I visited a firm that leases laboratory equipment to hospital cell-therapy units. They want a benchtop automated cell processing system: it washes, spins, magnetically sorts and cultures cells inside a closed, sterile, single-use tubing set. Units change hospitals several times a year, get knocked and spilled on, and are wiped with disinfectant. Worn items must be changeable at the firm's depot.

They would take 150 a year, at a making cost of about 25,000 euros. We are a sheet-metal and machining shop with two fitters for this job, and 15,000 euros for tooling in all.

The tubing set is fixed:
- Chamber 120 mm across, 0.4 kg full, spun at 2,500 rpm on a 46 mm bayonet skirt. Its cells are watched from below, through a window 44 mm off the axis, and are kept at 37 °C.
- 24 places where a 4.1 mm line is pinched, the closest 40 mm apart. All must be shut if the power fails.
- Pump tube of 4.8 mm bore, 6.8 mm outside, to deliver 600 ml/min.
- Sorting column 20 mm across, in a field of at least 0.4 T that can be taken away.
- Heat-exchange cartridge, 128 x 72 x 5 mm.

On site:
- The bench is 600 mm deep, and nothing may overhang it, even with covers open. We get 1,100 mm of its width.
- Five bags of 3 kg hang above the instrument, no hook higher than 1,200 mm over the bench.
- A hand-held tube sealer and a barcode reader are kept at its side.
- Three gases arrive in 6 mm hose and are mixed for the culture.
- Mains is 100 to 240 V by a C14 inlet, 800 VA at most.
- Mass is 80 kg at most, for their lifting trolley.

Laboratory safety rules (IEC 61010-1 and its centrifuge part) apply: it must not tip at 10 degrees with all bags hung, and nobody may reach the chamber until it stands still.

**Design reasoning**

**What the brief comes down to**

Four hard cases set the design: a chamber at 2,500 rpm that must be watched from below, 24 lines that shut without power, a strong field that can be removed, and 800 VA for everything. Liquid will run over all of it.

**1. A leaning panel, to save bench depth**

The working face is 323 mm long and leans 25 degrees from upright, so it takes 137 mm of depth. A flat top would take all 323. With the same rear and the hood open, the instrument would then need about 660 mm of a 600 mm bench. Centrifuge, pump and magnet stand side by side from left to right. A tray for bags opens in the deck at the right.

**2. A welded steel shell over a loaded base**

A moulded shell would suit the shape, but its tools alone would exceed 15,000 euros. The shell is mostly 2 mm steel, folded, welded, ground and powder-coated, which also suits knocks and wiping. The roof folds down 9 mm outside the rear cover, so a spill drips off behind it. The six pole sockets are blind for the same reason.

Supplies, centrifuge drive and tray stand on a 12 mm aluminium base plate. Two fitters can load it from all sides before the shell comes down over it.

**3. The spindle gives way to the microscope**

A motor on the spindle's own axis is simplest, but only 49 mm lie between base and well floor, and the motor's can alone is 67 mm high. The microscope also needs its place 44 mm from the axis. So the motor stands 156 mm away and drives by a 1:1 toothed belt.

- Torque: even with all 0.4 kg at the 60 mm rim, inertia is 0.4 x 0.06² = 0.0014 kg m². The motor is rated at 0.55 N m; 0.5 at the spindle reaches 262 rad/s in about 0.8 s.
- Belt: the peak of 1.2 N m on a 17.2 mm pitch radius is 70 N. With pretension I allow 100 N on the shaft.
- Bearings: the lower 6001 carries 100 x 34.5 / 16.5 = 209 N, a small load for its size.
- Unbalance: the drive plate stands on four rubber dampers.

The stainless spindle carries an aluminium coupling. Three ball plungers lift the chamber's lugs into notches with 3 x 18 = 54 N.

**4. A hood that opens only at standstill**

A lid hinged at the rear would fold onto the tubing and valves above it. This hood swings on an upright hinge at its right. Its polycarbonate wall is 5 mm thick, and most of the spinning drum lies below the deck, inside the steel well.

A bought guard lock is held shut by its spring. In normal running its coil gets current only when two sensors agree on standstill: the motor's encoder, and a sensor at the spindle itself. If they differ, as with a broken belt, the hood stays locked for 60 s, against a free run-down that I estimate at 8 s.

**5. Valves that rest shut**

Each valve has a spring: 2.1 N/mm x 10 mm gives 21 N on the tube, and 27 N when open. A solenoid rated at 30 N draws it back. Held at the pull-in power, 24 coils would take 24 x 60 = 1,440 W. They pull in one at a time and drop to 5 W each, so all of them take 120 W. The 37 mm cans leave 3 mm between neighbours at the closest pitch.

**6. A pump set by its tube**

The rollers leave 1.7 mm to the race, and two tube walls are 2.0 mm, so the tube shuts. One turn moves 18.1 mm² x 195 mm = 3.5 ml; 200 rpm gives at most 700 ml/min. Pumping against 1 bar needs only 0.06 N m. The rest of the gearmotor's 1.2 N m is for squeezing the tube. A magnet holds the clear cover, and its switch cuts the pump's drive when the cover opens.

**7. Permanent magnets that drive away**

An electromagnet could simply be switched off. For 0.4 T across 45 mm it needs 0.4 x 0.045 / μ0 = 14,300 ampere-turns. With 900 mm² of copper and 0.3 m a turn, that is about 1.2 kW. Two N52 blocks on a mild-steel yoke need no power; they run back 60 mm on profile rails.

A Tr10x2 screw moves them. The gearmotor's 0.3 N m becomes 0.45 through 44:66 gears, and at 0.31 efficiency gives about 440 N. The thread's lead angle of 4 degrees is below its friction angle, so the yoke stays put without current.

**8. Heat, gas and hand tools**

A Peltier pair works the cartridge through an aluminium plate, and a 40 W mat warms the well. Three bought flow controllers feed one gas gallery. Sealer and reader sit in a holder on the right wall; the sealer's generator is on the base.

**9. Poles and hooks**

Three 16 mm stainless poles carry five clamps. A bag hangs 50 mm off the pole. Two on one side give 2 x 30 x 50 = 3,000 N mm, which even the 6.4 mm neck of a stud would bear, at 117 MPa. A knock is worse: 20 N at the top would bend that neck and could drop the bags. So each pole sits 14 mm deep in the rail with its full 16 mm, and reaches the neck's 258 MPa only at 20 x (16 / 6.4)³ = about 310 N. Annealed 303 yields at about 240, so the poles must be cold-drawn bar. At 310 N a pole presses the aluminium with 6 x 310 x 332 / (16 x 14²) = 197 MPa, below its yield of about 275. The rail is 28 mm thick, to hold this seat and the stud's thread below it.

The edges of a cocked lever bite 3.93 mm apart in height, so it locks its clamp once friction exceeds 3.93 / (2 x 13.5) = 0.15. A wet or greasy pole may give less, so each clamp stands on a collar with an M5 set screw. Pressed on with 1,000 N, the collar holds 2 x 0.1 x 1,000 = 200 N even there. A hook can still be raised and swung by hand; to set it lower takes a key.

At 750 a year the clamp body is the plastic piece where a mould pays, so the tooling money goes there. Printed nylon, routed sheet and machined metal make the covers.

**Making**

- Sheet: laser and press brake. The shell's threads for the base screws are tapped after welding, through a jig of the base plate.
- Valve bodies, 3,600 a year: turned from bar, then milled for slot, flat and pin.
- Spindle: both bearing seats and the seal's land in one chucking.
- Magnet cover, sealer grips and small holders: printed nylon, with no tools.
- Hood: sheet draped hot over a simple form, with flat routed pieces cemented on.
- Clamp body: a two-plate mould, with 1 degree of draft outside and its cross holes drilled afterwards.

**Assembly and service**

1. Weld and coat the shell; fit holder, pole rail, heat exchanger, valves, magnet cover and screen.
2. Build spindle and motor on their plate; fit this, the tray and the supplies to the base.
3. Lower the shell onto the base, screw it from below, seal the tray and fit the pump.
4. Slide in the magnet unit from behind, then the board plate. Looms pass through windows in that plate.
5. Close the rear; fit coupling, hood, poles, sealer and reader.

The belt is changed through a hatch under the base. Boards come free behind the rear cover. Plugs on the motion boards differ in pin count by kind of lead. The pump guard's has two pins like the valve coils', and a coil in its place would read as a shut cover. So the guard has a JST PH socket of 2 mm pitch, which takes none of the other plugs, XH of 2.5 mm. Its lead is marked, and tried at the final test.

**Check against the brief**

- Bench depth, 600 mm: met. From the open hood to the gas fittings is 475 mm, or about 530 with room for leads and hoses to bend.
- Width, 1,100 mm: met. 906 mm, or 930 with hooks swung out to the left.
- Hook height, 1,200 mm: met. 1,062 mm with the long hook fully raised.
- Mass: to be weighed; 70 kg is specified.
- Tipping: to be tested. I estimate 14 degrees with all hooks loaded.
- Chamber speed: met on torque. At 262 rad/s the motor's 150 W give 0.57 N m; a run-down of 8 s means a drag of only 0.05. Vibration, and containment of a burst chamber, are to be tested.
- Access only at standstill: to be tested. The lock provides for it, but its release cord draws the bolt at any time, and then only the lock's contacts stop the drive. Under the base the cord would be in anyone's reach, so it ends behind a screwed plug in the left wall, which takes a key to open; the stop by the contacts has to be timed against the opening hood.
- View from below: to be tested. The microscope stands under the window; its picture has to be proved.
- 24 lines shut without power: to be tested. Springs close all 24, but whether 21 N seals the tube has to be shown. So has pull-in, as 27 N plus the plunger seal's friction against 30 is a thin margin; if it fails, the solenoid must grow in length.
- Pump: to be tested. The full displacement is 700 ml/min, but the rollers' nip and a tired tube take part of it.
- Field: to be tested. I estimate 0.47 T; the yoke legs are near saturation, and the cover has no room for more. What remains at the column after retraction is also to be measured.
- 37 °C and gas mixing: to be tested.
- Power: 460 W on 24 V plus about 190 W into the spindle's 150 W motor, at 90% efficiency and a power factor of 0.95, is about 760 VA. To be tested: with the 48 V supply at its full 240 W it would be about 820 VA, so the servo drive is set to no more than the motor's rated 0.55 N m while it speeds up. At 262 rad/s that is 144 W, within the 150 W counted here.
- Five bags of 3 kg: to be tested. Poles and collars hold them by the sums above. A clamp that was raised off its collar may slip back to it on a wet or greasy pole, which has to be tried with a full bag.
- Cartridge, column, sealer, reader, 6 mm gas hoses and C14 inlet: met, each has its place. The guide is 129 mm wide for the 128 mm cartridge, and the clips' 19.6 mm bore grips the 20 mm column. The sealer's 36 mm barrel has a 36.6 mm seat, the 62 mm reader a 68 mm pocket; fittings and inlet are of the size asked.
- Spills and wiping: to be tested. The tray has no drain and is wiped out.
- Moves and knocks: to be tested on a complete unit.
- Electrical safety (IEC 61010-1): to be tested. Earth bonds, insulation and leakage current have to be measured.
- Worn items changed at the depot: to be tried. Belt and boards can be reached; a valve comes out behind the panel, with rear cover and board plate off. Two valves sit in front of uprights, which may have to come out as well.
- Making cost and tooling: not costed. The folded shell, the single mould and the printed covers serve it. Both need quotes before release, and a timed first build must show whether two fitters manage 150 a year.

Other weak spots remain. Pushed back with 310 N at the top of a pole, the rail could load one upright's M5 screw with 310 x 337 / 10 = 10.4 kN, over the 8.2 kN proof load of class 8.8. What the panel and the other uprights take off it has to be worked out, or the screws become M6. Then the rail's hold on the uprights has to be tried with that load, and poles come off for transport. The belt hatch can be reached only with the unit lifted, so we weld the depot a frame before the first belt change: two 40 mm square tubes on legs, one under the front feet and one under the rear, with stops round the pads. The front tube ends 9 mm before the hatch. There is no stop button. That stays open until the risk assessment settles it; a button would have to break both the servo drive's safe stop and the pump's guard.

design.py (build123d, millimetres) builds the pieces and their assembly, and ends with product, the parts list, where each made piece names the folder of its shop programs. Its other words: bodies: what moves as one, the first standing still; joins: how the copies of a body hold; joints: a tree, each at 0 in the pose drawn; stops: copies that meet at the end of a range; couples: gears, screws, belts and cables; followers: pushed along until they touch; springs: their two ends; cables: drawn only; order: each copy with the way it comes from, and how far; show: about six seconds of the product at work; carries: the load of its use; yearly: how many are made in a year; spec: the ratings, loads, sizes and flows of such a product; drives: what moves each axis; tools: tool points with their payload; unit: two parts of one bought reducer or screw. Part 1 of 5:

FILE: design.py
"""Benchtop closed-system cell processor: centrifuge, pump, magnet unit and 24 pinch valves on one frame."""

import functools
import math

from build123d import *


# ---------------------------------------------------------------- housing
WIDTH, DEPTH, CORNER = 735, 340, 100
BOTTOM, DECK, SHOULDER, TOP = 55, 177, 378, 470
CREASE, LEAN, STEP = 123, 25, 485
SKIN, BEND, FLANGE = 2, 2, 18
STEP_WALL, LUG = 5, 8
BACK = DEPTH - SKIN
DRIP, DRIP_GAP, TUCK = 9, 1.5, 3  # top and shoulder fold down outside the rear cover, which ends TUCK below them
EAVE, REAR_LIFT = DEPTH + DRIP_GAP + SKIN, DRIP - TUCK + 0.5
BASE, BASE_GAP = 12, 1.5  # base plate, and its play in the weldment
FLOOR = BOTTOM + BASE
SLIT_END = 217
LUGS = [(11, 130, 0), (11, 245, 0), (170, 11, 90), (280, 11, 90), (724, 240, 180), (724, 310, 180)]
FEET = [(68, 28), (708, 28), (42, 312), (690, 312)]
UPRIGHTS, UPRIGHT, UPRIGHT_BACK = (20, 215, 460), 10, 330
UPRIGHT_FOOT, UPRIGHT_FRONT, UPRIGHT_TOP = (282, 318), 310, TOP - 5
RAIL_FRONT, RAIL, POLE_SEAT, SOCKET_DEEP = 288, 28, 14, 8
RAIL_UNDER = TOP - SKIN - RAIL
RAIL_SCREW_Z = RAIL_UNDER + 15  # below the drip lip
POLE_FOOT = -SKIN - POLE_SEAT  # a pole's full diameter goes so far below the top, and its stud further
STUD_END = POLE_FOOT - SOCKET_DEEP + 0.5

# ---------------------------------------------------------------- bag tray
RIM_X, RIM_BACK, RIM_LOW, RIM_WIDE, RIM = (292, 729), 112, 117, 10, 3
TRAY_X, TRAY_MOUTH, TRAY_SKIN, TRAY_LIP = (RIM_X[0] + RIM_WIDE, RIM_X[1] - RIM_WIDE), RIM_BACK - RIM_WIDE, 2, 131
TRAY_JOINT = 4  # the housing ends so far outside the mouth, and sealant fills the rest
TRAY_BACK, TRAY_KNEE, TRAY_LAND, GUTTER, SPOUT = 222, 120, 14, 132, (697, 713)
TRAY_STUDS = [(x, y) for x in (340, 670) for y in (70, 190)]

# ---------------------------------------------------------------- on the panel: x, and s up the slope
VALVE_PITCH, VALVE_ROW = 40, 287
VALVES = [*((27.5 + VALVE_PITCH * k, VALVE_ROW) for k in range(8)), (367.5, VALVE_ROW), (427.5, VALVE_ROW), (367.5, 206), (503, 193), (503, 140),
          (421, 85), (481, 85), (282, 77), (322, 62), (362, 47), (421, 25), (481, 25), (574, 25), (654, 25), (50, 206), (110, 206)]
VALVE_SLOTS = [*[0] * 20, *[90] * 4]
VALVE_D, VALVE_HIGH, VALVE_THREAD, VALVE_CAN, VALVE_LONG = 25, 30.5, 27, 37, 46
VALVE_SPIGOT, VALVE_SEAT, VALVE_ANVIL, VALVE_STROKE, ARMATURE, CRIMP = 34, -9, 18, 3, 3.5, (-7.6, -5.8)
TUBE_SLOT, NUMBER_SEAT, NUT_SLOT = (3, 4.2), (20.6, 0.6), (3.2, 1)
VALVE_FLAT, PLUNGER_GROOVE = 12.7, (9.5, 5, 7)  # the flat clocks the valve in the panel; the groove takes a 9 x 1.5 O-ring
VALVE_POLE = VALVE_SEAT - ARMATURE - VALVE_STROKE
VALVE_SPRING = dict(wire=0.9, outer=7.4, active_coils=10, free_length=32, fitted_length=22)
SENSORS, SENSOR_TURNS, SENSOR_SCREW = [(309, 228), (426, 228), (82, 159), (236, 55)], (0, 0, 0, 90), 8.5
SENSOR_SCREWS = [(x, s + k * SENSOR_SCREW) if turn else (x + k * SENSOR_SCREW, s) for (x, s), turn in zip(SENSORS, SENSOR_TURNS) for k in (-1, 1)]
PORT = (169, 246)

# ---------------------------------------------------------------- pump
PUMP, PUMP_X, PUMP_HALF, PUMP_HIGH = (278, 147), (-39, 75), 40, 40
RACE, RACE_FLOOR, ISLAND, CHANNEL = 34.5, 12, 35, 23
ROLLERS, GUIDES = [(2, 26), (-2, -26)], [(-17, 9), (17, -9)]
ROTOR_LOW, ROTOR_PLATE, ROTOR_UNDER, ROTOR_TOP, ROTOR_CORE = 14, 3, 34, 38, 18
ROLLER_LONG, ROLLER_SPOOL, GUIDE_SPOOL = 16.6, (15.7, 13.5, 4, 10.2), (19.6, 16.8, 8, 2)  # rim, waist, cove and straight of each spool
TUBE_Z, TUBE_WAY, ROTOR_SCREW = (ROTOR_LOW + ROTOR_PLATE + ROTOR_UNDER) / 2, 19, 30  # the tube runs at the rollers' middle
LID_PIVOT, LID_THICK, LID_GAP, LID_OPEN, LID_LUG = (-34, 44.2), 8, 0.2, 99.6, 8
LID_EDGE = PUMP_HALF - LID_LUG - 0.3
CATCH, REED, RESTS, TUBE_CLIP = (60, 0), (44, 0), [(-21, -35.5), (69, -34.5)], 61
REED_TOP = 35  # near the magnet of the cover
PUMP_SPIGOT, PUMP_FLANGE, PUMP_BOLTS, PUMP_END, GEARHEAD_BOLTS = 32, 62, 52, -45, 35
PUMP_BEARINGS, WAVE_SPRING = (-3, -15), 2
OLDHAM, OLDHAM_Z, OLDHAM_HUB = 20, (-44, -16), 10

# ---------------------------------------------------------------- centrifuge
SPINDLE = (103, 102)
WELL, WELL_FLOOR, WELL_BACK, WELL_ROOF, WELL_CUT = 86, 118, 182, 277, 108
DAMPER, DRIVE_PLATE = 20, 8
DRIVE_UNDER = FLOOR + DAMPER
DRIVE_TOP = DRIVE_UNDER + DRIVE_PLATE
DAMPERS = [(60, 72), (175, 64), (262, 138), (110, 200)]
BELT_CENTRES, BELT_ANGLE, PULLEY, PULLEY_Z = 156, 35, 33.6, 70  # HTD 420-3M on two pulleys of 36 teeth
MOTOR = (SPINDLE[0] + BELT_CENTRES * math.cos(math.radians(BELT_ANGLE)), SPINDLE[1] + BELT_CENTRES * math.sin(math.radians(BELT_ANGLE)))
BELT_SET, HATCH, HATCH_ENDS, HATCH_LIP = (-3, 2), 80, (12, BELT_CENTRES), 12  # along the belt
SPIGOT, HOUSING, HOUSING_BOLTS, CAN, CAN_BOLTS = 34, 52, 43, 72, 66
SPINDLE_BEARINGS, MOTOR_BEARINGS = (91.5, 108), (97, 160)
PICKUP_Z, PICKUP_TIP, PICKUP_SEAT, PICKUP_FLAT, PICKUP_LONG = (sum(SPINDLE_BEARINGS) + 8) / 2, 14.3, 25, 13, 25  # the spindle's own speed sensor, between its bearings
CAN_Z, STATOR_Z, ENCODER_EARS, MOTOR_OUTLET = (105, 172), (114, 154), 19, 157
BRAKE, BRAKE_TOP, BRAKE_SCREWS = 48, CAN_Z[1] + 14, [(0, -20), (0, 20)]
GASKET, GASKET_BOLTS, GASKET_SQUEEZED = 75, 68, 2
CAP_TOP, COUPLING, COUPLING_TOP = 124, 46, 134
BAYONET_NECK, BAYONET_SEAT, BAYONET_NOTCH, BAYONET_TURN, PLUNGER, PLUNGER_CIRCLE, PLUNGER_HIGH = 36, 131, 0.8, 45, 8, 25, 2
DRUM, DRUM_Z, STEM_TOP = 120, (139, 179), 239
SCOPE, SCOPE_TOP, SCOPE_EARS, FOCUS, SCOPE_GAP = (108, 146), 136, 18, 3, 1.5
DRAIN = (125, 32)
HEAT_Z, HEAT_PLATE, HEAT_FRONT, PELTIER_Y = 177, (120, 72), 172, 194
HEAT_SCREWS = [(SPINDLE[0] + x, HEAT_Z + z) for x in (-35, 35) for z in (-27, 27)]
SINK_Y, SINK_WIDE, SINK_LONG, SINK_Z, FAN_HOLES = (198, 208, 250), 115, 120, 181, 105
HEATER_Z, HEATER_END, CUT_OUT = (122, 168), 120, (20, 7.5, 3.6)
GUIDE_X, GUIDE_Z, GUIDE_TOP = 73, (150, 184), 203
CARTRIDGE, GUIDE_POCKET, GUIDE_FINGER, GUIDE_BARB, GUIDE_PRELOAD = (128, 5, 72), 14, 5, 2, 1  # the tubing set's heat exchanger and what holds it
GUIDE_SCREWS = [(SPINDLE[0] + k * GUIDE_X, z) for k in (-1, 1) for z in GUIDE_Z]
CAMERA, CAMERA_REACH, CAMERA_EYES = (103, 263), 38, [(-7, -29), (7, -29)]
THERMOMETER = (138, 152)  # y, z in the well's right wall
LOCK_X, LOCK_Z, LOCK_OUTLET, BOLT_Y, BOLT_Z, BOLT_STROKE = 36, (234, 269.5), 256, 174, (256, 274.5), 6
LOCK_BACK, LOCK_SCREWS = WELL_BACK + 4, [(LOCK_X + k * 9, 240) for k in (-1, 1)]
RELEASE_CORD, CORD_PLUG = (198, LOCK_OUTLET - 3), 20  # y, z in the left wall, and the thread of the plug there

# ---------------------------------------------------------------- hood
HOOD, HOOD_WALL, HOOD_GAP, HOOD_SEAL, LID_Z, LID_ROOF, LID_BACK = 96, 5, 3.7, 6, (273, 285), 279, 166.5
HINGE, HINGE_Z, HINGE_THICK, HINGE_SCREWS, HOOD_OPEN = (197.5, 120), (204, 283), 12, (42, 62, 82, 102), 80
HOOD_BEAD, BROW_S, BROW = (3, 8), (114, 122), 4
HOOD_FOOT = DECK + HOOD_GAP + HOOD_BEAD[1]
BEAD_INSIDE, SEAL_TURN = 92, 1.1  # the bead meets the seal so many degrees before the hood is shut
BEAD_SWEEP = math.dist(HINGE, SPINDLE) + BEAD_INSIDE
KNUCKLES, KNUCKLE, HINGE_ROOM, STRIKE = (216, 250), 20, 9.2, 3
TUBE_WAYS, TUBE_NOTCH, LID_RIM = [SPINDLE[0] + k * 48 for k in (-1, 1)], 8, 11  # for the chamber's two 4.1 mm lines
FORK_GAP, FORK_CHEEK, FORK_LOW = 13, 4, 217
STEM_TURN = math.degrees(math.atan2(HINGE[1] - SPINDLE[1], HINGE[0] - SPINDLE[0]))  # the way to the hinge; the fork swings on square to it
GREEN_CAP, FORK_SCREWS, STRIKE_SCREWS = (39, 64), [(83, 135), (123, 135)], [(LOCK_X + k * 6, LID_BACK - LID_RIM / 2) for k in (-1, 1)]

# ---------------------------------------------------------------- magnet unit
MAGNET_X, COVER_WIDE, COVER_FRONT, COVER_Z, COVER_WALL = 633, 156, 102, (255, 363), 2.5
COVER_DRAFT, COVER_BOSS = 1, (12, 14)
COVER_RISE = math.tan(math.radians(COVER_DRAFT))
BOSS_X, BOSS_Z, BOSS_S = (-62, 62), ((256, 269), (351, 363)), (93, 199)
COVER_PADS = [(x, s) for x in BOSS_X for s in BOSS_S]
COVER_SCREWS = [(MAGNET_X + x, s) for x, s in COVER_PADS]
MAGNET_WINDOW, COVER_SEAL, COVER_FOAM, COVER_REBATE, COVER_PAD = (-74, 74, 99.5, 192, 3), (-77.5, 77.5, 87, 205, 4), 2, 1.4, 6.5
COLUMN_SLOT, COLUMN_BACK, COLUMN_CLIPS, COLUMN_SCREWS = 35, 146, (268, 340), (275, 347)
COLUMN, COLUMN_Y, COLUMN_MOUTH = 20, 125, 15.5
YOKE_Y, YOKE_Z, YOKE_LEG, POLE_GAP, MAGNET_STROKE = (107, 160, 190), (271, 349), 25, 45, 60
POLE_MAGNET = (24, 45, 76)  # 0.47 T at the column; the legs are near saturation, and the cover has room for no more
YOKE_WIDE = POLE_GAP + 2 * (POLE_MAGNET[0] + YOKE_LEG)
LEG_BOLTS = [(k * (YOKE_WIDE - YOKE_LEG) / 2, z) for k in (-1, 1) for z in (290, 330)]
YOKE_BOLTS = [(x, z) for x in (-20, 20) for z in (290, 325)]
STANDS, STAND, STAND_FOOT, STAND_HEAD = (548, 705), 10, (240, 290), (205, 270)
SHELF_Y, SHELF_Z, GUIDE_RAILS, RAIL_HOLES = (178, 286), (222, 232), (-55, 55), (192, 232, 272)
BLOCK_Y, BLOCK_TOP, WING, CARRIAGE_BACK = 204, 248, 9, 226
BLOCK_HOLES = [(x, y) for x in (-12.5, 12.5) for y in (-10, 10)]
SCREW_Z, LEAD, END_PLATE, NUT_Y, NUT_BOLTS = 258, 2, 12, 216, 24
END_SCREWS, END_HOLE = [(x, sum(SHELF_Z) / 2) for x in (-26, 0, 26)], 6
SUPPORT_PILOT, SUPPORT_NOSE, SUPPORT_BOLTS = 28, -2, 35  # FK8
MODULE, PINION_TEETH, GEAR_TEETH, GEAR_Y = 1, 44, 66, (309, 317)
PINION_Z = SCREW_Z - MODULE * (PINION_TEETH + GEAR_TEETH) / 2
STOP_PIN, LIMITS, LIMIT_LEAD = (15, 186), [(-33, 196), (-33, 272)], 7

# ---------------------------------------------------------------- screen and side holder
SCREEN_AT, SCREEN_LEAN, SCREEN = (492, 256, 403), 20, (278, 171, 36)
SCREEN_WALL, WINDOW, SCREEN_PIVOT, EYE, TILT = 3, (37, 258, 17, 155), (28, -18), (20, 128), (-10, 20)
TILT_PIN, TAPE, USB, USB_PITCH = 32, 1, (104, -18.5), 18
SCREEN_BOSSES = [(x, y) for x in (22, 269) for y in (10, 161)]
HOLDER_AT, HOLDER_LEAN, HOLDER = (WIDTH, 245, 193), 20, (171, 85, 30)
INSERT_X, INSERT_HIGH, READER_X, SEALER_X, SEALER_ROLL = (16, 162), 62, 55, 133, -10
FUNNEL, READER_YAW = 50, -14
HOLDER_SCREWS = [(-26, -15), (26, -15)]
BARREL, BARREL_BORE, BARREL_Z, JAW_STROKE, TUBE_FLOOR = 36, 30, (-62, 52), 4, 3.4
TRIGGER_PIVOT, TRIGGER_ARM, TRIGGER_THICK, TRIGGER_STOP, GRIP_SCREWS = (-24, 27), 18, 10, (-88, 44), [(-40, 36), (-102, 45)]
PISTON_Z, PAD_Z, PAD_TIP, PAD_TRAVEL, KEEPERS = (-8, 0), (19, 24), -8.5, 1, [(-4.05, -4), (4.05, -4)]
COAX_Z, BRAID_Z, BRAID_SEAT, CORD_Z, CORD_GRIP = 36, 44, -17.5, 58, (-105, -97)
GRIP_ROWS = [(-6, 19.5, 3, 70), (-20, 17, 12, 67), (-35, 14.5, 25, 59), (-60, 15.5, 28, 62), (-92, 16.5, 33, 68), (-114, 15, 37, 69)]
JAW_SPRING = dict(wire=1.1, outer=18, active_coils=6, free_length=52, fitted_length=32)  # 9 N, opens the jaw
LIMIT_SPRING = dict(wire=2.2, outer=14, active_coils=4, free_length=23.5, fitted_length=19)  # 140 N, gives way on the tube

# ---------------------------------------------------------------- bag poles
POLE, POLE_HIGH, POLE_Y, POLE_RING = 16, 332, 302, 4
SOCKETS = [43 + 70 * k for k in range(6)]
POLES = [SOCKETS[0], SOCKETS[3], SOCKETS[5]]
CLAMPS = [(POLES[0], 632, -45), (POLES[0], 535, -28), (POLES[1], 492, -26), (POLES[2], 595, 12), (POLES[2], 493, 0)]  # x, z, swing
CLAMP_HIGH, CLAMP_WIDE, CLAMP_NOSE, CLAMP_TAIL, CLAMP_HEEL, CLAMP_REAR = 22, 23, -27, 11, 5, 17
CLAMP_DRAFT, CORE_DRAFT, CLAMP_WALL, CLAMP_BORE, CLAMP_SPINE = 1, 0.6, 2.5, 16.3, 9.5  # moulded, and cored out from below
HOOK_BOSS, SCREW_RIB, SPINE_RIB, LEVER_FORK = 10, 6, 3, 5
LEVER_Z, LEVER_THICK, LEVER_BORE, LEVER_PIN, COCK = 35.5, 9, 16.2, 13.5, 3.3
LEVER_LAND, LEVER_RELIEF = 3, 16.8  # locks from a friction of 3.93 / (2 x 13.5) = 0.15
LEVER_STOP = (-3, 3, -12.6, -8.8, 1)  # a post behind the spring
HOOK_WIRE, HOOK_Y, HOOK_FOOT, HOOK_R, HOOK_BENDS, HOOK_LEGS = 5, -17, 8, 7.5, (138, 96), (22, 13)
HOOKS = {"Long hook": 305, "Middle hook": 183, "Short hook": 87}
CLIP_SCREW = 4
COLLAR = (26, 10)  # passes inside the hook of the clamp below
LEVER_SPRING = dict(wire=0.7, outer=7.8, active_coils=4, free_length=14, fitted_length=9.7)

POD_X, POD_Z, POD_BACK, POD_SKIN = (200, 474), (120, 445), 388, 2
PLATE_X, PLATE_Z, STANDOFF, PCB = (208, 470), (125, 437), 8, 1.6
PLATE_SCREWS = [(x + UPRIGHT / 2, z) for x in UPRIGHTS[1:] for z in (186, 280, 360)]
LOOM_WINDOWS = [(x0, x1, z) for x0, x1 in ((230, 335), (347, 452)) for z in (186, 280, 360)]
VALVE_BOARD, MOTION_BOARD, BOARD_INSET = (120, 56), (120, 70), 4
VALVE_BOARDS = [(276, 400), (402, 400), (402, 320), (276, 320)]
MOTION_BOARDS = [(402, 233), (276, 233)]
VALVE_PLUGS, VALVE_BUS, VALVE_INLET = [(-46 + 11.25 * k, -22) for k in range(8)], [(-32, 22), (20, 22)], (53.5, 10)
MOTOR_PLUGS, SENSOR_PLUGS = [(-34 + 28 * k, -29) for k in range(3)], [(-44 + 12 * k, 29) for k in range(6)]
MOTION_BUS, MOTION_LINKS, MOTION_INLET, MOTION_GUARD = (33, 29), [(-54, 7), (-54, -7)], (53.5, 12), (13, 14)
BOARD_Y = UPRIGHT_BACK + STANDOFF
SERVO, MANIFOLD_X, MANIFOLD_Y, MANIFOLD_Z = (262, 150), (300, 420), (UPRIGHT_BACK + SKIN, 378), (128, 153)
GAS_PORTS, GAS_Z, GALLERY_Y, RISER_Y = [318 + 28 * k for k in range(4)], 138, 356, 366
GAS_SCREWS, MANIFOLD_SCREWS = [(6.5, 13), (-6.5, -13)], (332, 388)
GAS_Y, CONTROLLER_HIGH = (GALLERY_Y + RISER_Y) / 2, 26
BOXES = {"Supply 24 V": (368, 281, 174, 90, 50), "Supply 48 V": (618, 272, 104, 88, 40), "RF generator": (508, 284, 62, 104, 60), "Computer": (133, 303, 150, 56, 45),
         "Temperature controller": (52, 236, 56, 60, 30), "Fuse block": (253, 285, 44, 84, 36)}  # x, y, size
INLET, COAX, REAR_PORT, EARTH = (600, 150), (508, 100), (512, 250), (688, 260)
CANOPY_WIDE, CANOPY = 100, [(0, 42), (0, 28), (24, 20)]  # its section, from the inlet's middle on the cover
DATA_PORTS, DATA_THREAD, MAINS_CLIPS, CLIP_RISE = [(498, 200), (530, 200)], 22, (350, 430, 510), 45
HOUSING_EARTH, COVER_EARTH = (724, 318, 160), (650, 122)
REAR_FANS, REAR_FAN_HOLES = [(73, 325), (155, 325)], 71.5
REAR_SCREWS = [*((11, z) for z in (100, 270, 440)), *((WIDTH - 11, z) for z in (100, 230, 360))]
REAR_BASE, REAR_RAIL = (180, 370, 570), (150, 430)

SHAFT_FLAT = 4.2  # on the 10 mm shafts, for a set screw
CLEAR = {3: 3.4, 4: 4.5, 5: 5.5, 6: 6.6, 8: 9}
DOWEL = {3: 2.98, 4: 3.98, 5: 4.98, 8: 7.98}  # reamed for a pressed pin
CLINCH = {3: 4.2, 4: 5.4}  # holes for self-clinching nuts
PITCH = {3: 0.5, 4: 0.7, 5: 0.8, 6: 1, 8: 1.25, 10: 1.5}
ADD, CUT, KEEP = Mode.ADD, Mode.SUBTRACT, Mode.INTERSECT
MIDDLE = [(0, 0)]


def leaning(origin, angle):
    """A plane that faces the operator and leans back from upright."""
    return Plane(origin, (1, 0, 0), (0, -math.cos(math.radians(angle)), math.sin(math.radians(angle))))


PANEL = leaning((0, CREASE, DECK), LEAN)
SCREEN_FACE = leaning(SCREEN_AT, SCREEN_LEAN)
HOLDER_FACE = leaning(HOLDER_AT, HOLDER_LEAN)
TILT_AXIS = SCREEN_FACE.from_local_coords((0, *SCREEN_PIVOT))


def slope(z):
    """The y of the panel's face at a height."""
    return CREASE + (z - DECK) * math.tan(math.radians(LEAN))


def side_view(s, h=0):
    """The y and z of a point that stands h off the panel."""
    return tuple(PANEL.from_local_coords((0, s, h)))[1:]


# ================================================================ sketches
def polar(radius, angle, centre=(0, 0)):
    return centre[0] + radius * math.cos(math.radians(angle)), centre[1] + radius * math.sin(math.radians(angle))


def pattern(diameter, count, start=0, centre=(0, 0)):
    return [polar(diameter / 2, start + 360 * k / count, centre) for k in range(count)]


def square(pitch, centre=(0, 0)):
    return [(centre[0] + u * pitch / 2, centre[1] + v * pitch / 2) for u in (-1, 1) for v in (-1, 1)]


def outline(points):
    """A closed sketch through (u, v) corners; a third number rounds the corner."""
    corners = []
    for k, point in enumerate(points):
        before, here, after = (Vector(*p[:2]) for p in (points[k - 1], point, points[(k + 1) % len(points)]))
        radius = point[2] if len(point) > 2 else 0
        if radius:
            a, b = (before - here).normalized(), (after - here).normalized()
            half = math.acos(a.dot(b)) / 2
            corners.append((here + a * (radius / math.tan(half)), here + (a + b).normalized() * (radius / math.sin(half) - radius), here + b * (radius / math.tan(half))))
        else:
            corners.append((here, None, here))
    edges = []
    for (start, crown, end), following in zip(corners, corners[1:] + corners[:1]):
        if crown is not None:
            edges.append(Edge.make_three_point_arc(start, crown, end))
        if (following[0] - end).length > 1e-6:
            edges.append(Edge.make_line(end, following[0]))
    return Face(Wire(edges))


def oblong(u0, u1, v0, v1, radius=0):
    return outline([(u0, v0, radius), (u1, v0, radius), (u1, v1, radius), (u0, v1, radius)])


def centred(wide, high, radius=0, at=(0, 0)):
    return oblong(at[0] - wide / 2, at[0] + wide / 2, at[1] - high / 2, at[1] + high / 2, radius)


def disc(diameter, at=(0, 0)):
    return Face(Wire.make_circle(diameter / 2, Plane((*at, 0))))


def hexagon(flats):
    return outline(pattern(flats / math.cos(math.radians(30)), 6))


def slot(a, b, wide):
    """A round-ended slot between two centres."""
    a, b = Vector(*a), Vector(*b)
    along = (b - a).normalized() * (wide / 2)
    across = Vector(-along.Y, along.X)
    return Face(Wire([Edge.make_line(a - across, b - across), Edge.make_three_point_arc(b - across, b + along, b + across),
                      Edge.make_line(b + across, a + across), Edge.make_three_point_arc(a + across, a - along, a - across)]))


def arc_slot(centre, radius, start, end, wide):
    """A round-ended slot along an arc."""
    half, middle = wide / 2, (start + end) / 2
    edges = [Edge.make_three_point_arc(*(polar(radius + k * half, a, centre) for a in (start, middle, end))) for k in (-1, 1)]
    for angle, side in ((start, -90), (end, 90)):
        edges.append(Edge.make_three_point_arc(polar(radius - half, angle, centre), polar(half, angle + side, polar(radius, angle, centre)), polar(radius + half, angle, centre)))
    return Face(Wire(edges))


def arch(radius, back, centre=SPINDLE):
    """A half round toward the operator, with straight sides up to y = back."""
    x, y = centre
    return Face(Wire([Edge.make_three_point_arc((x - radius, y), (x, y - radius), (x + radius, y)), Edge.make_line((x + radius, y), (x + radius, back)),
                      Edge.make_line((x + radius, back), (x - radius, back)), Edge.make_line((x - radius, back), (x - radius, y))]))


def beside(points, gap):
    """An open line moved to its left."""
    ways = [(Vector(*b[:2]) - Vector(*a[:2])).normalized() for a, b in zip(points, points[1:])]
    normals = [Vector(-w.Y, w.X) for w in (ways[0], *ways, ways[-1])]
    return [tuple(Vector(*p[:2]) + (a + b) * (gap / (1 + a.dot(b))))[:2] for p, a, b in zip(points, normals, normals[1:])]


def strip(points, thick, radius):
    """The section of bent sheet that lies to the left of a line; a third number is a bend's own inside radius."""
    near, far = [p[:2] for p in points], beside(points, thick)
    for k in range(1, len(points) - 1):
        a, b, c = (Vector(*p[:2]) for p in points[k - 1:k + 2])
        inside, left = points[k][2] if len(points[k]) > 2 else radius, (b - a).cross(c - b).Z > 0
        near[k], far[k] = (*near[k], inside + thick * left), (*far[k], inside + thick * (not left))
    return outline(near + far[::-1])


def hull(points, radius):
    """The band round equal circles at the corners of a counter-clockwise polygon."""
    return outline([(*p, radius) for p in beside([points[-1], *points, points[0]], -radius)[1:-1]])


def gear_outline(teeth):
    """Involute teeth at 20 degrees, with 0.1 of backlash."""
    pitch = MODULE * teeth / 2
    base, root, tip = pitch * math.cos(math.radians(20)), pitch - 1.25 * MODULE, pitch + MODULE
    involute = lambda r: math.tan(a := math.acos(min(base / r, 1))) - a
    half = lambda r: math.degrees((math.pi * MODULE / 2 - 0.1) / (2 * pitch) + involute(pitch) - involute(r))
    edges = []
    for k in range(teeth):
        middle = 360 * k / teeth
        up, down = ([polar(r, middle + side * half(r)) for r in (root, pitch, tip)] for side in (-1, 1))
        edges += [Edge.make_three_point_arc(*up), Edge.make_line(up[2], down[2]), Edge.make_three_point_arc(*down[::-1]),
                  Edge.make_line(down[0], polar(root, middle + 360 / teeth - half(root)))]
    return Face(Wire(edges))


# ================================================================ features, inside a BuildPart
def prism(sketches, start, end, along="z", mode=ADD):
    """Extrudes along an axis or off a plane. A sketch's u, v are x, y along z; x, z along y; y, z along x."""
    low, high = sorted((start, end))
    if isinstance(along, Plane):
        plane = along.offset(low)
    else:
        plane = {"x": Plane.YZ.offset(low), "y": Plane.XZ.offset(-high), "z": Plane.XY.offset(low)}[along]
    faces = [plane * sketch for sketch in (sketches if isinstance(sketches, list) else [sketches])]
    extrude(faces, high - low, dir=plane.z_dir, mode=mode)


def drafted(sketches, start, end, angle, mode=ADD):
    """Extrudes along z, narrowing toward the end."""
    for sketch in sketches if isinstance(sketches, list) else [sketches]:
        extrude(Pos(0, 0, start) * sketch, abs(end - start), dir=(0, 0, math.copysign(1, end - start)), taper=angle, mode=mode)


def rods(diameter, at, start, end, along="z", mode=ADD):
    prism([disc(diameter, p) for p in at], start, end, along, mode)


def holes(diameter, at, start, end, along="z"):
    rods(diameter, at, start, end, along, CUT)


def tapped(size, at, mouth, end, along="z"):
    """Blind threads, drilled three pitches deeper."""
    holes(size, at, mouth, end, along)
    holes(round(size - PITCH[size] + 0.01, 1), at, end, end + math.copysign(3 * PITCH[size], end - mouth), along)


def countersunk(size, at, mouth, end, along="z"):
    """Through holes for ISO 10642 heads."""
    holes(CLEAR[size], at, mouth, end, along)
    head, way = 1.12 * size, math.copysign(1, end - mouth)
    for u, v in at:
        origin, down = {"x": ((mouth, u, v), (way, 0, 0)), "y": ((u, mouth, v), (0, way, 0)), "z": ((u, v, mouth), (0, 0, way))}[along]
        plane = Plane(origin, z_dir=down)
        revolve(plane.location * (Plane.XZ * outline([(0, 0), (head, 0), (size / 2, head - size / 2), (0, head - size / 2)])), Axis(origin, down), mode=CUT)


def turned(points, at=(0, 0), mode=ADD):
    """Revolves (diameter, z) corners about an upright axis; a third number chamfers the corner."""
    corners = []
    for k, point in enumerate(points):
        before, here, after = (Vector(p[0] / 2, p[1]) for p in (points[k - 1], point, points[(k + 1) % len(points)]))
        corners += [here + (other - here).normalized() * point[2] for other in (before, after)] if len(point) > 2 else [here]
    revolve(Plane((*at, 0), (1, 0, 0), (0, -1, 0)) * outline([(c.X, c.Y) for c in corners]), Axis((*at, 0), (0, 0, 1)), mode=mode)


def sleeve(outer, inner, low, high, edge=0):
    """A plain ring, as a piece."""
    broken = (edge,) if edge else ()
    with BuildPart() as part:
        turned([(inner, low), (outer, low, *broken), (outer, high, *broken), (inner, high)])
    return part.part


def coil_spring(sizes):
    return sleeve(sizes["outer"], sizes["outer"] - 2 * sizes["wire"], 0, sizes["fitted_length"])


def oval_rows(rows, wall=0):
    """Sections across y, each (y, half width, z0, z1), for a handle."""
    return [Plane.XZ.offset(-y) * oblong(wall - half, half - wall, z0 + wall, z1 - wall, 0.9 * min(half, (z1 - z0) / 2) - wall) for y, half, z0, z1 in rows]


# ================================================================ housing: a ground and powder-coated weldment
def face_line(top, front=SKIN):
    """Deck, panel and top in side view, from the rear forward."""
    return [(EAVE, top), (slope(top), top), (CREASE, DECK), (front, DECK)]


def above(top):
    """All that lies outside the face line."""
    return outline([(DEPTH + 9, top), (slope(top), top, BEND + SKIN), (CREASE, DECK, BEND), (-9, DECK), (-9, TOP + 9), (DEPTH + 9, TOP + 9)])


def inside_plan(gap):
    """The room inside the skirt."""
    a, b, c = SKIN + gap, WIDTH - SKIN - gap, BACK - SKIN - gap
    return outline([(a, a, CORNER - a), (b, a, BEND), (b, c, BEND), (WIDTH - FLANGE - gap, c), (WIDTH - FLANGE - gap, BACK), (FLANGE + gap, BACK), (FLANGE + gap, c), (a, c, BEND)])


TRAY_CUT = (TRAY_X[0] - TRAY_JOINT, TRAY_X[1] + TRAY_JOINT)


def make_panel():
    """Top and shoulder end in drip lips, which shed a spill outside the rear cover."""
    x = SPINDLE[0]
    with BuildPart() as part:
        prism(strip([(EAVE, TOP - DRIP), *face_line(TOP)], SKIN, BEND), SKIN, STEP - STEP_WALL, "x")
        prism(strip([side_view(SLIT_END), *face_line(TOP)[2:]], SKIN, BEND), STEP - STEP_WALL, STEP, "x")
        prism(strip([(EAVE, SHOULDER - DRIP), *face_line(SHOULDER)], SKIN, BEND), STEP, WIDTH - SKIN, "x")
        prism(outline([(SKIN, SKIN, CORNER - SKIN), (WIDTH - SKIN, SKIN, BEND), (WIDTH - SKIN, EAVE + 9), (SKIN, EAVE + 9)]), BOTTOM, TOP + 1, mode=KEEP)
        prism([oblong(*TRAY_CUT, 0, TRAY_MOUTH + TRAY_JOINT), arch(WELL, CREASE + 5)], DECK - 5, DECK + 5, mode=CUT)
        prism(oblong(*RIM_X, 0, RIM), DECK - 5, DECK + 5, mode=CUT)
        prism([oblong(x - WELL, x + WELL, 0, WELL_CUT), Pos(MAGNET_X, 0) * oblong(*MAGNET_WINDOW)], -5, 5, PANEL, CUT)
        keyed = disc(VALVE_THREAD + 0.3) & oblong(-20, VALVE_FLAT + 0.15, -20, 20)
        prism([Pos(*at) * Rot(Z=turn) * keyed.face() for at, turn in zip(VALVES, VALVE_SLOTS)], -5, 5, PANEL, CUT)
        holes(PUMP_SPIGOT + 0.4, [PUMP], -5, 5, PANEL)
        holes(CLEAR[4], [*pattern(PUMP_BOLTS, 4, 45, PUMP), *((HINGE[0], s) for s in HINGE_SCREWS)], -5, 5, PANEL)
        holes(7, [*SENSORS, (PUMP[0] + REED[0], PUMP[1])], -5, 5, PANEL)
        holes(CLEAR[3], SENSOR_SCREWS + COVER_SCREWS, -5, 5, PANEL)
        holes(6.4, [PORT], -5, 5, PANEL)
        holes(POLE + 0.4, [(u, POLE_Y) for u in SOCKETS], TOP - 5, TOP + 5)
    return part.part


def holder_screws():
    return [tuple(HOLDER_FACE.from_local_coords((0, *p)))[1:] for p in HOLDER_SCREWS]


def make_skirt():  # its seam to the panel is ground to R2
    with BuildPart() as part:
        prism(strip([(FLANGE, BACK), (0, BACK), (0, 0, CORNER - SKIN), (WIDTH, 0), (WIDTH, BACK), (WIDTH - FLANGE, BACK)], SKIN, BEND), BOTTOM, TOP)
        prism(above(TOP), -1, STEP, "x", CUT)
        prism(above(SHOULDER), STEP, WIDTH + 1, "x", CUT)
        prism([oblong(-1, STEP, TOP - SKIN, TOP + 9), oblong(STEP, WIDTH + 1, SHOULDER - SKIN, TOP)], BACK - SKIN - BEND - 1, DEPTH, "y", CUT)  # the panel lies over both flanges
        prism(oblong(*TRAY_CUT, TRAY_LIP - TRAY_JOINT, TOP, 2), -1, 5, "y", CUT)
        prism(oblong(*RIM_X, DECK - RIM, TOP), -1, 5, "y", CUT)
        holes(CLEAR[4], holder_screws(), WIDTH - 5, WIDTH + 1, "x")
        holes(CORD_PLUG + 0.4, [RELEASE_CORD], -1, 5, "x")
        holes(CLINCH[4], REAR_SCREWS, BACK - 5, DEPTH, "y")
    return part.part


def make_step_wall():
    heel, pivot = side_view(SLIT_END, -4), (TILT_AXIS.Y, TILT_AXIS.Z)
    with BuildPart() as part:
        prism(outline([side_view(SLIT_END), heel, (BACK, heel[1]), (BACK, SHOULDER - SKIN), (EAVE, SHOULDER - SKIN), (EAVE, TOP, BEND + SKIN), (slope(TOP), TOP, BEND + SKIN)]),
              STEP - STEP_WALL, STEP, "x")
        holes(12.4, [pivot], STEP - STEP_WALL, STEP, "x")
        prism(arc_slot(pivot, TILT_PIN, 90 - SCREEN_LEAN + TILT[0] + 0.4, 90 - SCREEN_LEAN + TILT[1] - 0.4, 8.4), STEP - STEP_WALL, STEP, "x", CUT)  # the screen's stops
    return part.part


def make_well_wall():
    _, top, crease, front = beside(face_line(TOP), SKIN)
    with BuildPart() as part:
        prism(arch(WELL + SKIN, WELL_BACK + 2 * SKIN), WELL_FLOOR - SKIN, WELL_ROOF)
        prism(arch(WELL, DEPTH), 0, TOP, mode=CUT)
        prism(outline([front, (*crease, BEND + SKIN), top, (0, TOP)]), 0, WIDTH, "x", CUT)
        holes(12.4, [THERMOMETER], SPINDLE[0], WIDTH, "x")
    return part.part


def make_well_floor():
    x, rear, under = SPINDLE[0], WELL_BACK + SKIN, WELL_FLOOR - SKIN
    with BuildPart() as part:
        prism(strip([(0, under), (rear, under), (rear, WELL_ROOF), (rear - 12, WELL_ROOF)], SKIN, BEND), x - WELL, x + WELL, "x")
        prism(arch(WELL, DEPTH), 0, TOP, mode=KEEP)
        prism([disc(HOUSING + 4, SPINDLE), disc(20, SCOPE), disc(6, DRAIN)], under, WELL_FLOOR, mode=CUT)
        holes(CLINCH[3], [*((SCOPE[0] + k * SCOPE_EARS, SCOPE[1]) for k in (-1, 1)), *pattern(GASKET_BOLTS, 4, 45, SPINDLE)], under, WELL_FLOOR)
        prism([centred(86, 42, 3, (x, HEAT_Z)), disc(8, CAMERA), disc(10.5, (LOCK_X, LOCK_OUTLET))], WELL_BACK, rear, "y", CUT)
        holes(CLEAR[4], HEAT_SCREWS + LOCK_SCREWS, WELL_BACK, rear, "y")
        holes(CLEAR[3], [*GUIDE_SCREWS, *((CAMERA[0] + k * 12, CAMERA[1]) for k in (-1, 1))], WELL_BACK, rear, "y")
    return part.part


def make_housing_lug():
    with BuildPart() as part:
        prism(outline([(-9, -13), (7, -13, 3), (7, 13, 3), (-9, 13)]), 0, LUG)
        holes(5, MIDDLE, 0, LUG)
    return part.part


def make_cord_boss():
    """Inside the left wall. The hood lock's release cord ends behind its plug, so that it takes a key to reach."""
    return sleeve(28, CORD_PLUG, 0, 6)


def make_cord_plug():
    with BuildPart() as part:
        turned([(0, -7), (CORD_PLUG, -7, 0.8), (CORD_PLUG, 0), (26, 0), (26, 3, 0.5), (0, 3)])
        prism(hexagon(10), -4, 3, mode=CUT)
    return part.part


def vents(x0, x1, z0, z1):
    """Rows of slots that a finger can't pass."""
    return [slot((x + 3, z), (x + 33, z), 5) for x in range(x0, x1 - 35, 42) for z in range(z0, z1 + 1, 11)]


def lifted_over(at, wide):
    """An opening that leaves the rear cover room to be lifted under the drip lips."""
    return slot(at, (at[0], at[1] + REAR_LIFT), wide)


def make_rear_cover():
    step, low, high = STEP - STEP_WALL - 1, SHOULDER - TUCK, TOP - TUCK
    with BuildPart() as part:
        prism(outline([(3, BOTTOM, 3), (WIDTH - 3, BOTTOM, 3), (WIDTH - 3, low, 3), (step, low), (step, high, 3), (3, high, 3)]), BACK, DEPTH, "y")
        prism([oblong(POD_X[0] + 4, POD_X[1] - 4, POD_Z[0] + 3, POD_Z[1] - 3, 3), centred(56, 29, 2, INLET), lifted_over(COAX, 16), disc(6.4, REAR_PORT)], BACK, DEPTH, "y", CUT)
        holes(DATA_THREAD + 0.4, DATA_PORTS, BACK, DEPTH, "y")
        prism([*vents(43, 170, 131, 232), *vents(638, 720, 200, 332), *(slot((x - 28, z + k * 11), (x + 28, z + k * 11), 6) for x, z in REAR_FANS for k in range(-2, 3))], BACK, DEPTH, "y", CUT)
        holes(CLEAR[4], [*REAR_SCREWS, *((x, BOTTOM + BASE / 2) for x in REAR_BASE), *((x, RAIL_SCREW_Z) for x in REAR_RAIL),
                         *(p for fan in REAR_FANS for p in square(REAR_FAN_HOLES, fan))], BACK, DEPTH, "y")
        holes(CLINCH[3], [(INLET[0] + k * 34, INLET[1]) for k in (-1, 1)], BACK, DEPTH, "y")
        holes(5, [COVER_EARTH], BACK, DEPTH, "y")
    return part.part


def make_rear_pod():
    """Roof and floor lap over the sides; the seams and the four corner reliefs are welded shut."""
    (x0, x1), (z0, z1), relief = POD_X, POD_Z, POD_SKIN + BEND + 0.5
    with BuildPart() as part:
        prism(strip([(x1, DEPTH), (x1, POD_BACK), (x0, POD_BACK), (x0, DEPTH)], POD_SKIN, BEND), z0 + relief, z1 - relief)
        prism(strip([(DEPTH, z0), (POD_BACK, z0), (POD_BACK, z1), (DEPTH, z1)], POD_SKIN, BEND), x0 + relief, x1 - relief, "x")
        for z in (z0, z1 - POD_SKIN):
            prism(oblong(x0, x1, DEPTH, POD_BACK - 2 * relief), z, z + POD_SKIN)
        for x in (x0, x1 - POD_SKIN):
            prism(oblong(DEPTH, POD_BACK - 2 * relief, z0 + POD_SKIN + 0.5, z1 - POD_SKIN - 0.5), x, x + POD_SKIN, "x")
        prism([*vents(236, 450, 385, 420), *(lifted_over((x, GAS_Z), 14) for x in GAS_PORTS)], POD_BACK - 5, POD_BACK, "y", CUT)
    return part.part


def make_inlet_canopy():
    """Welded on along its whole top edge; it throws what runs down the cover clear of the mains inlet."""
    with BuildPart() as part:
        prism(strip(CANOPY, SKIN, BEND), -CANOPY_WIDE / 2, CANOPY_WIDE / 2, "x")
    return part.part


# ================================================================ frame
def box_feet(name):
    x, y, wide, deep, _ = BOXES[name]
    return [(x + u * (wide / 2 - 12), y + v * (deep / 2 - 12)) for u in (-1, 1) for v in (-1, 1)]


UPRIGHT_FEET = [(x + UPRIGHT / 2, y) for x in UPRIGHTS for y in UPRIGHT_FOOT]
STAND_FEET = [(x + STAND / 2, y) for x in STANDS for y in STAND_FOOT]
STAND_HEADS = [(x + STAND / 2, y) for x in STANDS for y in STAND_HEAD]
BOX_FEET = [p for name in BOXES for p in box_feet(name)]


def along_belt(length, centre=SPINDLE):
    return polar(length, BELT_ANGLE, centre)


HATCH_SCREWS = [polar(k * (HATCH + HATCH_LIP) / 2, BELT_ANGLE + 90, along_belt(at)) for at in (HATCH_ENDS[0] + 8, HATCH_ENDS[1] - 22) for k in (-1, 1)]


def make_base_plate():
    with BuildPart() as part:
        prism(inside_plan(BASE_GAP), BOTTOM, FLOOR)
        holes(10, FEET, BOTTOM, FLOOR)
        holes(6, DAMPERS, BOTTOM, FLOOR)
        holes(5, [EARTH], BOTTOM, FLOOR)
        prism(slot(*map(along_belt, HATCH_ENDS), HATCH), BOTTOM, FLOOR, mode=CUT)  # the belt is set and changed through here
        holes(4, HATCH_SCREWS, BOTTOM, FLOOR)
        holes(11, [DRAIN], BOTTOM, FLOOR)
        countersunk(5, TRAY_STUDS, FLOOR, BOTTOM)  # room for the studs' weld collars
        countersunk(5, [*(lug[:2] for lug in LUGS), *UPRIGHT_FEET, *STAND_FEET], BOTTOM, FLOOR)
        countersunk(4, BOX_FEET, BOTTOM, FLOOR)
        tapped(4, [(x, BOTTOM + BASE / 2) for x in REAR_BASE], BACK, BACK - 8, "y")
    return part.part


def make_belt_hatch():
    with BuildPart() as part:
        prism(slot(*map(along_belt, HATCH_ENDS), HATCH + 2 * HATCH_LIP), BOTTOM - SKIN, BOTTOM)
        holes(CLEAR[4], HATCH_SCREWS, BOTTOM - SKIN, BOTTOM)
    return part.part


def make_upright():
    with BuildPart() as part:
        prism(outline([(270, FLOOR), (UPRIGHT_BACK, FLOOR), (UPRIGHT_BACK, UPRIGHT_TOP), (UPRIGHT_FRONT, UPRIGHT_TOP), (UPRIGHT_FRONT, 240, 20), (270, 110, 20)]), 0, UPRIGHT, "x")
        tapped(5, [(UPRIGHT / 2, y) for y in UPRIGHT_FOOT], FLOOR, FLOOR + 10)
        holes(7, [(UPRIGHT / 2, RAIL_SCREW_Z)], UPRIGHT_FRONT, UPRIGHT_BACK, "y")  # leaves the housing's height 1 mm each way
        tapped(4, [(UPRIGHT / 2, z) for _, z in PLATE_SCREWS[:3]], UPRIGHT_BACK, UPRIGHT_BACK - 8, "y")
    return part.part


RAIL_SCREWS = [(x + UPRIGHT / 2, RAIL_SCREW_Z) for x in UPRIGHTS]


def make_pole_rail():
    """Bedded under the top in sealant. Its sockets are blind, so that a spill stays in them."""
    left, right, top = FLANGE + 1, STEP - STEP_WALL - 2, RAIL_UNDER + RAIL
    first, middle, last = (x for x, _ in RAIL_SCREWS)
    with BuildPart() as part:
        prism(oblong(left, right, RAIL_FRONT, BACK, 2), RAIL_UNDER, top)
        prism([oblong(x0, x1, UPRIGHT_FRONT, DEPTH + 9, 3) for x0, x1 in ((0, first + 9), (middle - 10, middle + 10), (last - 10, STEP))], RAIL_UNDER, top, mode=CUT)
        holes(POLE + 0.05, [(x, POLE_Y) for x in SOCKETS], top, top - POLE_SEAT)
        tapped(8, [(x, POLE_Y) for x in SOCKETS], top - POLE_SEAT, top - POLE_SEAT - SOCKET_DEEP)
        tapped(5, RAIL_SCREWS, UPRIGHT_FRONT, UPRIGHT_FRONT - 10, "y")
        tapped(4, [(x, RAIL_SCREW_Z) for x in REAR_RAIL], BACK, BACK - 8, "y")
    return part.part


def board_holes(size, at=(0, 0)):
    return [(at[0] + u * (size[0] / 2 - BOARD_INSET), at[1] + v * (size[1] / 2 - BOARD_INSET)) for u in (-1, 1) for v in (-1, 1)]


STANDOFFS = [*(p for at in VALVE_BOARDS for p in board_holes(VALVE_BOARD, at)), *(p for at in MOTION_BOARDS for p in board_holes(MOTION_BOARD, at))]
SERVO_SCREWS = [(SERVO[0] + k * 33, SERVO[1]) for k in (-1, 1)]


def loom_window(x0, x1, z, more=0):
    return oblong(x0 - more, x1 + more, z - 9 - more, z + 9 + more, 6 + more)


def make_edge_grommet():
    x0, x1, _ = LOOM_WINDOWS[0]
    with BuildPart() as part:
        prism(loom_window(0, x1 - x0, 0, 3.5), -1.5, SKIN + 1.5, "y")
        prism(loom_window(0, x1 - x0, 0, 3.5), 0, SKIN, "y", CUT)
        prism(loom_window(0, x1 - x0, 0, 1.5), 0, SKIN, "y")
        prism(loom_window(0, x1 - x0, 0), -1.5, SKIN + 1.5, "y", CUT)
    return part.part


def make_board_plate():
    near, far = UPRIGHT_BACK, UPRIGHT_BACK + SKIN
    with BuildPart() as part:
        prism(oblong(*PLATE_X, *PLATE_Z, 3), near, far, "y")
        prism([loom_window(*window, 1.5) for window in LOOM_WINDOWS], near, far, "y", CUT)
        holes(CLINCH[3], STANDOFFS + SERVO_SCREWS, near, far, "y")
        holes(CLEAR[4], [*PLATE_SCREWS, *((x, GAS_Z) for x in MANIFOLD_SCREWS)], near, far, "y")
    return part.part


def bare_board(size):
    with BuildPart() as part:
        prism(centred(*size, 2), 0, PCB)
        holes(3.2, board_holes(size), 0, PCB)
    return part.part


def make_valve_board():
    return bare_board(VALVE_BOARD)


def make_motion_board():
    return bare_board(MOTION_BOARD)


# ================================================================ bag tray
TRAY_FRONT, TRAY_TOP = SKIN + 0.5, DECK - SKIN - 0.5
TRAY_EAVE, ROOF_FOOT = (TRAY_MOUTH + TRAY_LAND, TRAY_TOP), (TRAY_BACK - TRAY_SKIN, TRAY_KNEE)


def make_tray_floor():
    """Its rear wall stands above the roof as a gutter, whose spout lies beyond the supplies."""
    with BuildPart() as part:
        prism(strip([(TRAY_FRONT, TRAY_LIP), (TRAY_FRONT, FLOOR), (TRAY_BACK, FLOOR), (TRAY_BACK, GUTTER)], TRAY_SKIN, BEND), *TRAY_X, "x")
        prism(oblong(*SPOUT, TRAY_KNEE + 3, GUTTER + 9, 3), ROOF_FOOT[0], TRAY_BACK, "y", CUT)
    return part.part


def make_tray_roof():
    with BuildPart() as part:
        prism(strip([ROOF_FOOT, TRAY_EAVE, (TRAY_MOUTH, TRAY_TOP)], TRAY_SKIN, BEND), *TRAY_X, "x")
    return part.part


def make_tray_end():
    with BuildPart() as part:
        prism(outline([(TRAY_FRONT, FLOOR), (TRAY_BACK, FLOOR), (TRAY_BACK, GUTTER), TRAY_EAVE, (TRAY_FRONT, TRAY_TOP)]), 0, TRAY_SKIN, "x")
    return part.part


def tray_mouth():
    prism(oblong(*TRAY_X, -20, TRAY_MOUTH, 3), DECK - 10, TOP, mode=CUT)
    prism(oblong(*TRAY_X, TRAY_LIP, DECK, 3), -20, 5, "y", CUT)


def make_tray_rim():  # its edges are polished round
    x0, x1 = RIM_X
    with BuildPart() as part:
        prism(strip([(RIM_BACK, DECK + RIM), (-RIM, DECK + RIM), (-RIM, RIM_LOW)], RIM, RIM), x0, x1, "x")
        prism(oblong(x0, x1, -20, RIM_BACK, 5), 0, TOP, mode=KEEP)
        prism(oblong(x0, x1, RIM_LOW, TOP, 5), -20, DEPTH, "y", KEEP)
        tray_mouth()
    return part.part

def make_tray_seal():
    """One unbroken joint between rim, tray and housing, struck off flush with the mouth."""
    back, low = TRAY_MOUTH + TRAY_JOINT, TRAY_LIP - TRAY_JOINT
    with BuildPart() as part:
        prism(outline([(back, DECK), (0, DECK, RIM), (0, low), (TRAY_FRONT, low), (TRAY_FRONT, TRAY_TOP), (back, TRAY_TOP)]), *TRAY_CUT, "x")
        prism(oblong(*TRAY_CUT, low, TOP, 2), -1, DEPTH, "y", KEEP)
        tray_mouth()
    return part.part


def make_weld_stud():  # ISO 13918 PT
    with BuildPart() as part:
        turned([(0, 0), (5.5, 0), (5.5, 0.8), (4, 0.8), (4, 20, 0.4), (0, 20)])
    return part.part


# ================================================================ pinch valve: z out of the panel, shut by its spring
def make_valve_body():
    """The bore is relieved along the pin's way, so that the plunger's seal passes its edges untouched."""
    spigot = VALVE_SPIGOT + 0.04
    with BuildPart() as part:
        turned([(12, 1), (13, -0.5), (13, VALVE_SEAT, 0.3), (spigot, VALVE_SEAT, 0.5), (spigot, CRIMP[0]), (spigot - 1, CRIMP[0]), (spigot - 1, CRIMP[1]), (spigot, CRIMP[1]), (spigot, -5),
                (VALVE_CAN, -5), (VALVE_CAN, -SKIN), (VALVE_THREAD, -SKIN), (VALVE_THREAD, -1), (VALVE_D, -1), (VALVE_D, 0),
                (VALVE_THREAD, 0), (VALVE_THREAD, 4, 0.7), (VALVE_D, 4), (VALVE_D, VALVE_HIGH, 1), (0, VALVE_HIGH), (0, VALVE_ANVIL), (12, VALVE_ANVIL)])
        holes(NUMBER_SEAT[0], MIDDLE, VALVE_HIGH - NUMBER_SEAT[1], VALVE_HIGH)
        prism(oblong(-TUBE_SLOT[0], 20, VALVE_ANVIL - TUBE_SLOT[1], VALVE_ANVIL), -20, 20, "y", CUT)  # takes 4.1 mm tubing
        prism(slot((-8, 0), (8, 0), 3.2), VALVE_SEAT, -1, mode=CUT)  # guides the cross pin
        prism(oblong(VALVE_FLAT, 20, -SKIN, 5), -20, 20, "y", CUT)
    return part.part


def make_valve_nut():
    with BuildPart() as part:
        turned([(VALVE_THREAD, 0), (31.5, 0), (31.5, 4, 0.8), (VALVE_THREAD, 4)])
        prism(centred(40, NUT_SLOT[0]), 4 - NUT_SLOT[1], 4, mode=CUT)  # for a tubular key
    return part.part


def make_number_disc():
    return sleeve(19, 0, 0, 0.5)


def make_valve_plunger():
    tip = VALVE_ANVIL - 0.7  # two walls of the tube are 1.1
    with BuildPart() as part:
        turned([(0, VALVE_SEAT - ARMATURE), (7.96, VALVE_SEAT - ARMATURE, 0.3), (7.96, VALVE_SEAT), (11.9, VALVE_SEAT), (11.9, tip), (0, tip)])
        prism(disc(12) - disc(PLUNGER_GROOVE[0]), *PLUNGER_GROOVE[1:], mode=CUT)
        prism([outline([(k, tip), (7 * k, tip - 6), (7 * k, tip)]) for k in (-1, 1)], -7, 7, "x", CUT)
        holes(DOWEL[3], [(0, -4)], -7, 7, "x")
    return part.part


def make_valve_armature():
    with BuildPart() as part:
        turned([(8, 0), (33, 0, 0.3), (33, ARMATURE), (8, ARMATURE, 0.2)])
    return part.part


def make_valve_core():
    floor = VALVE_SEAT - ARMATURE - VALVE_SPRING["fitted_length"]
    with BuildPart() as part:
        turned([(0, -VALVE_LONG), (12, -VALVE_LONG, 0.4), (12, 4 - VALVE_LONG), (16, 4 - VALVE_LONG), (16, VALVE_POLE, 0.4), (8, VALVE_POLE), (8, floor), (0, floor)])
    return part.part


def make_valve_can():  # its rim is drawn as it is before it is rolled into the body's groove
    with BuildPart() as part:
        turned([(12, -VALVE_LONG), (VALVE_CAN, -VALVE_LONG), (VALVE_CAN, -5, 0.3), (VALVE_SPIGOT, -5, 0.3), (VALVE_SPIGOT, VALVE_POLE), (30, VALVE_POLE), (30, 4 - VALVE_LONG), (12, 4 - VALVE_LONG)])
        holes(5, [(0, -11.5)], -VALVE_LONG, 4 - VALVE_LONG)
    return part.part
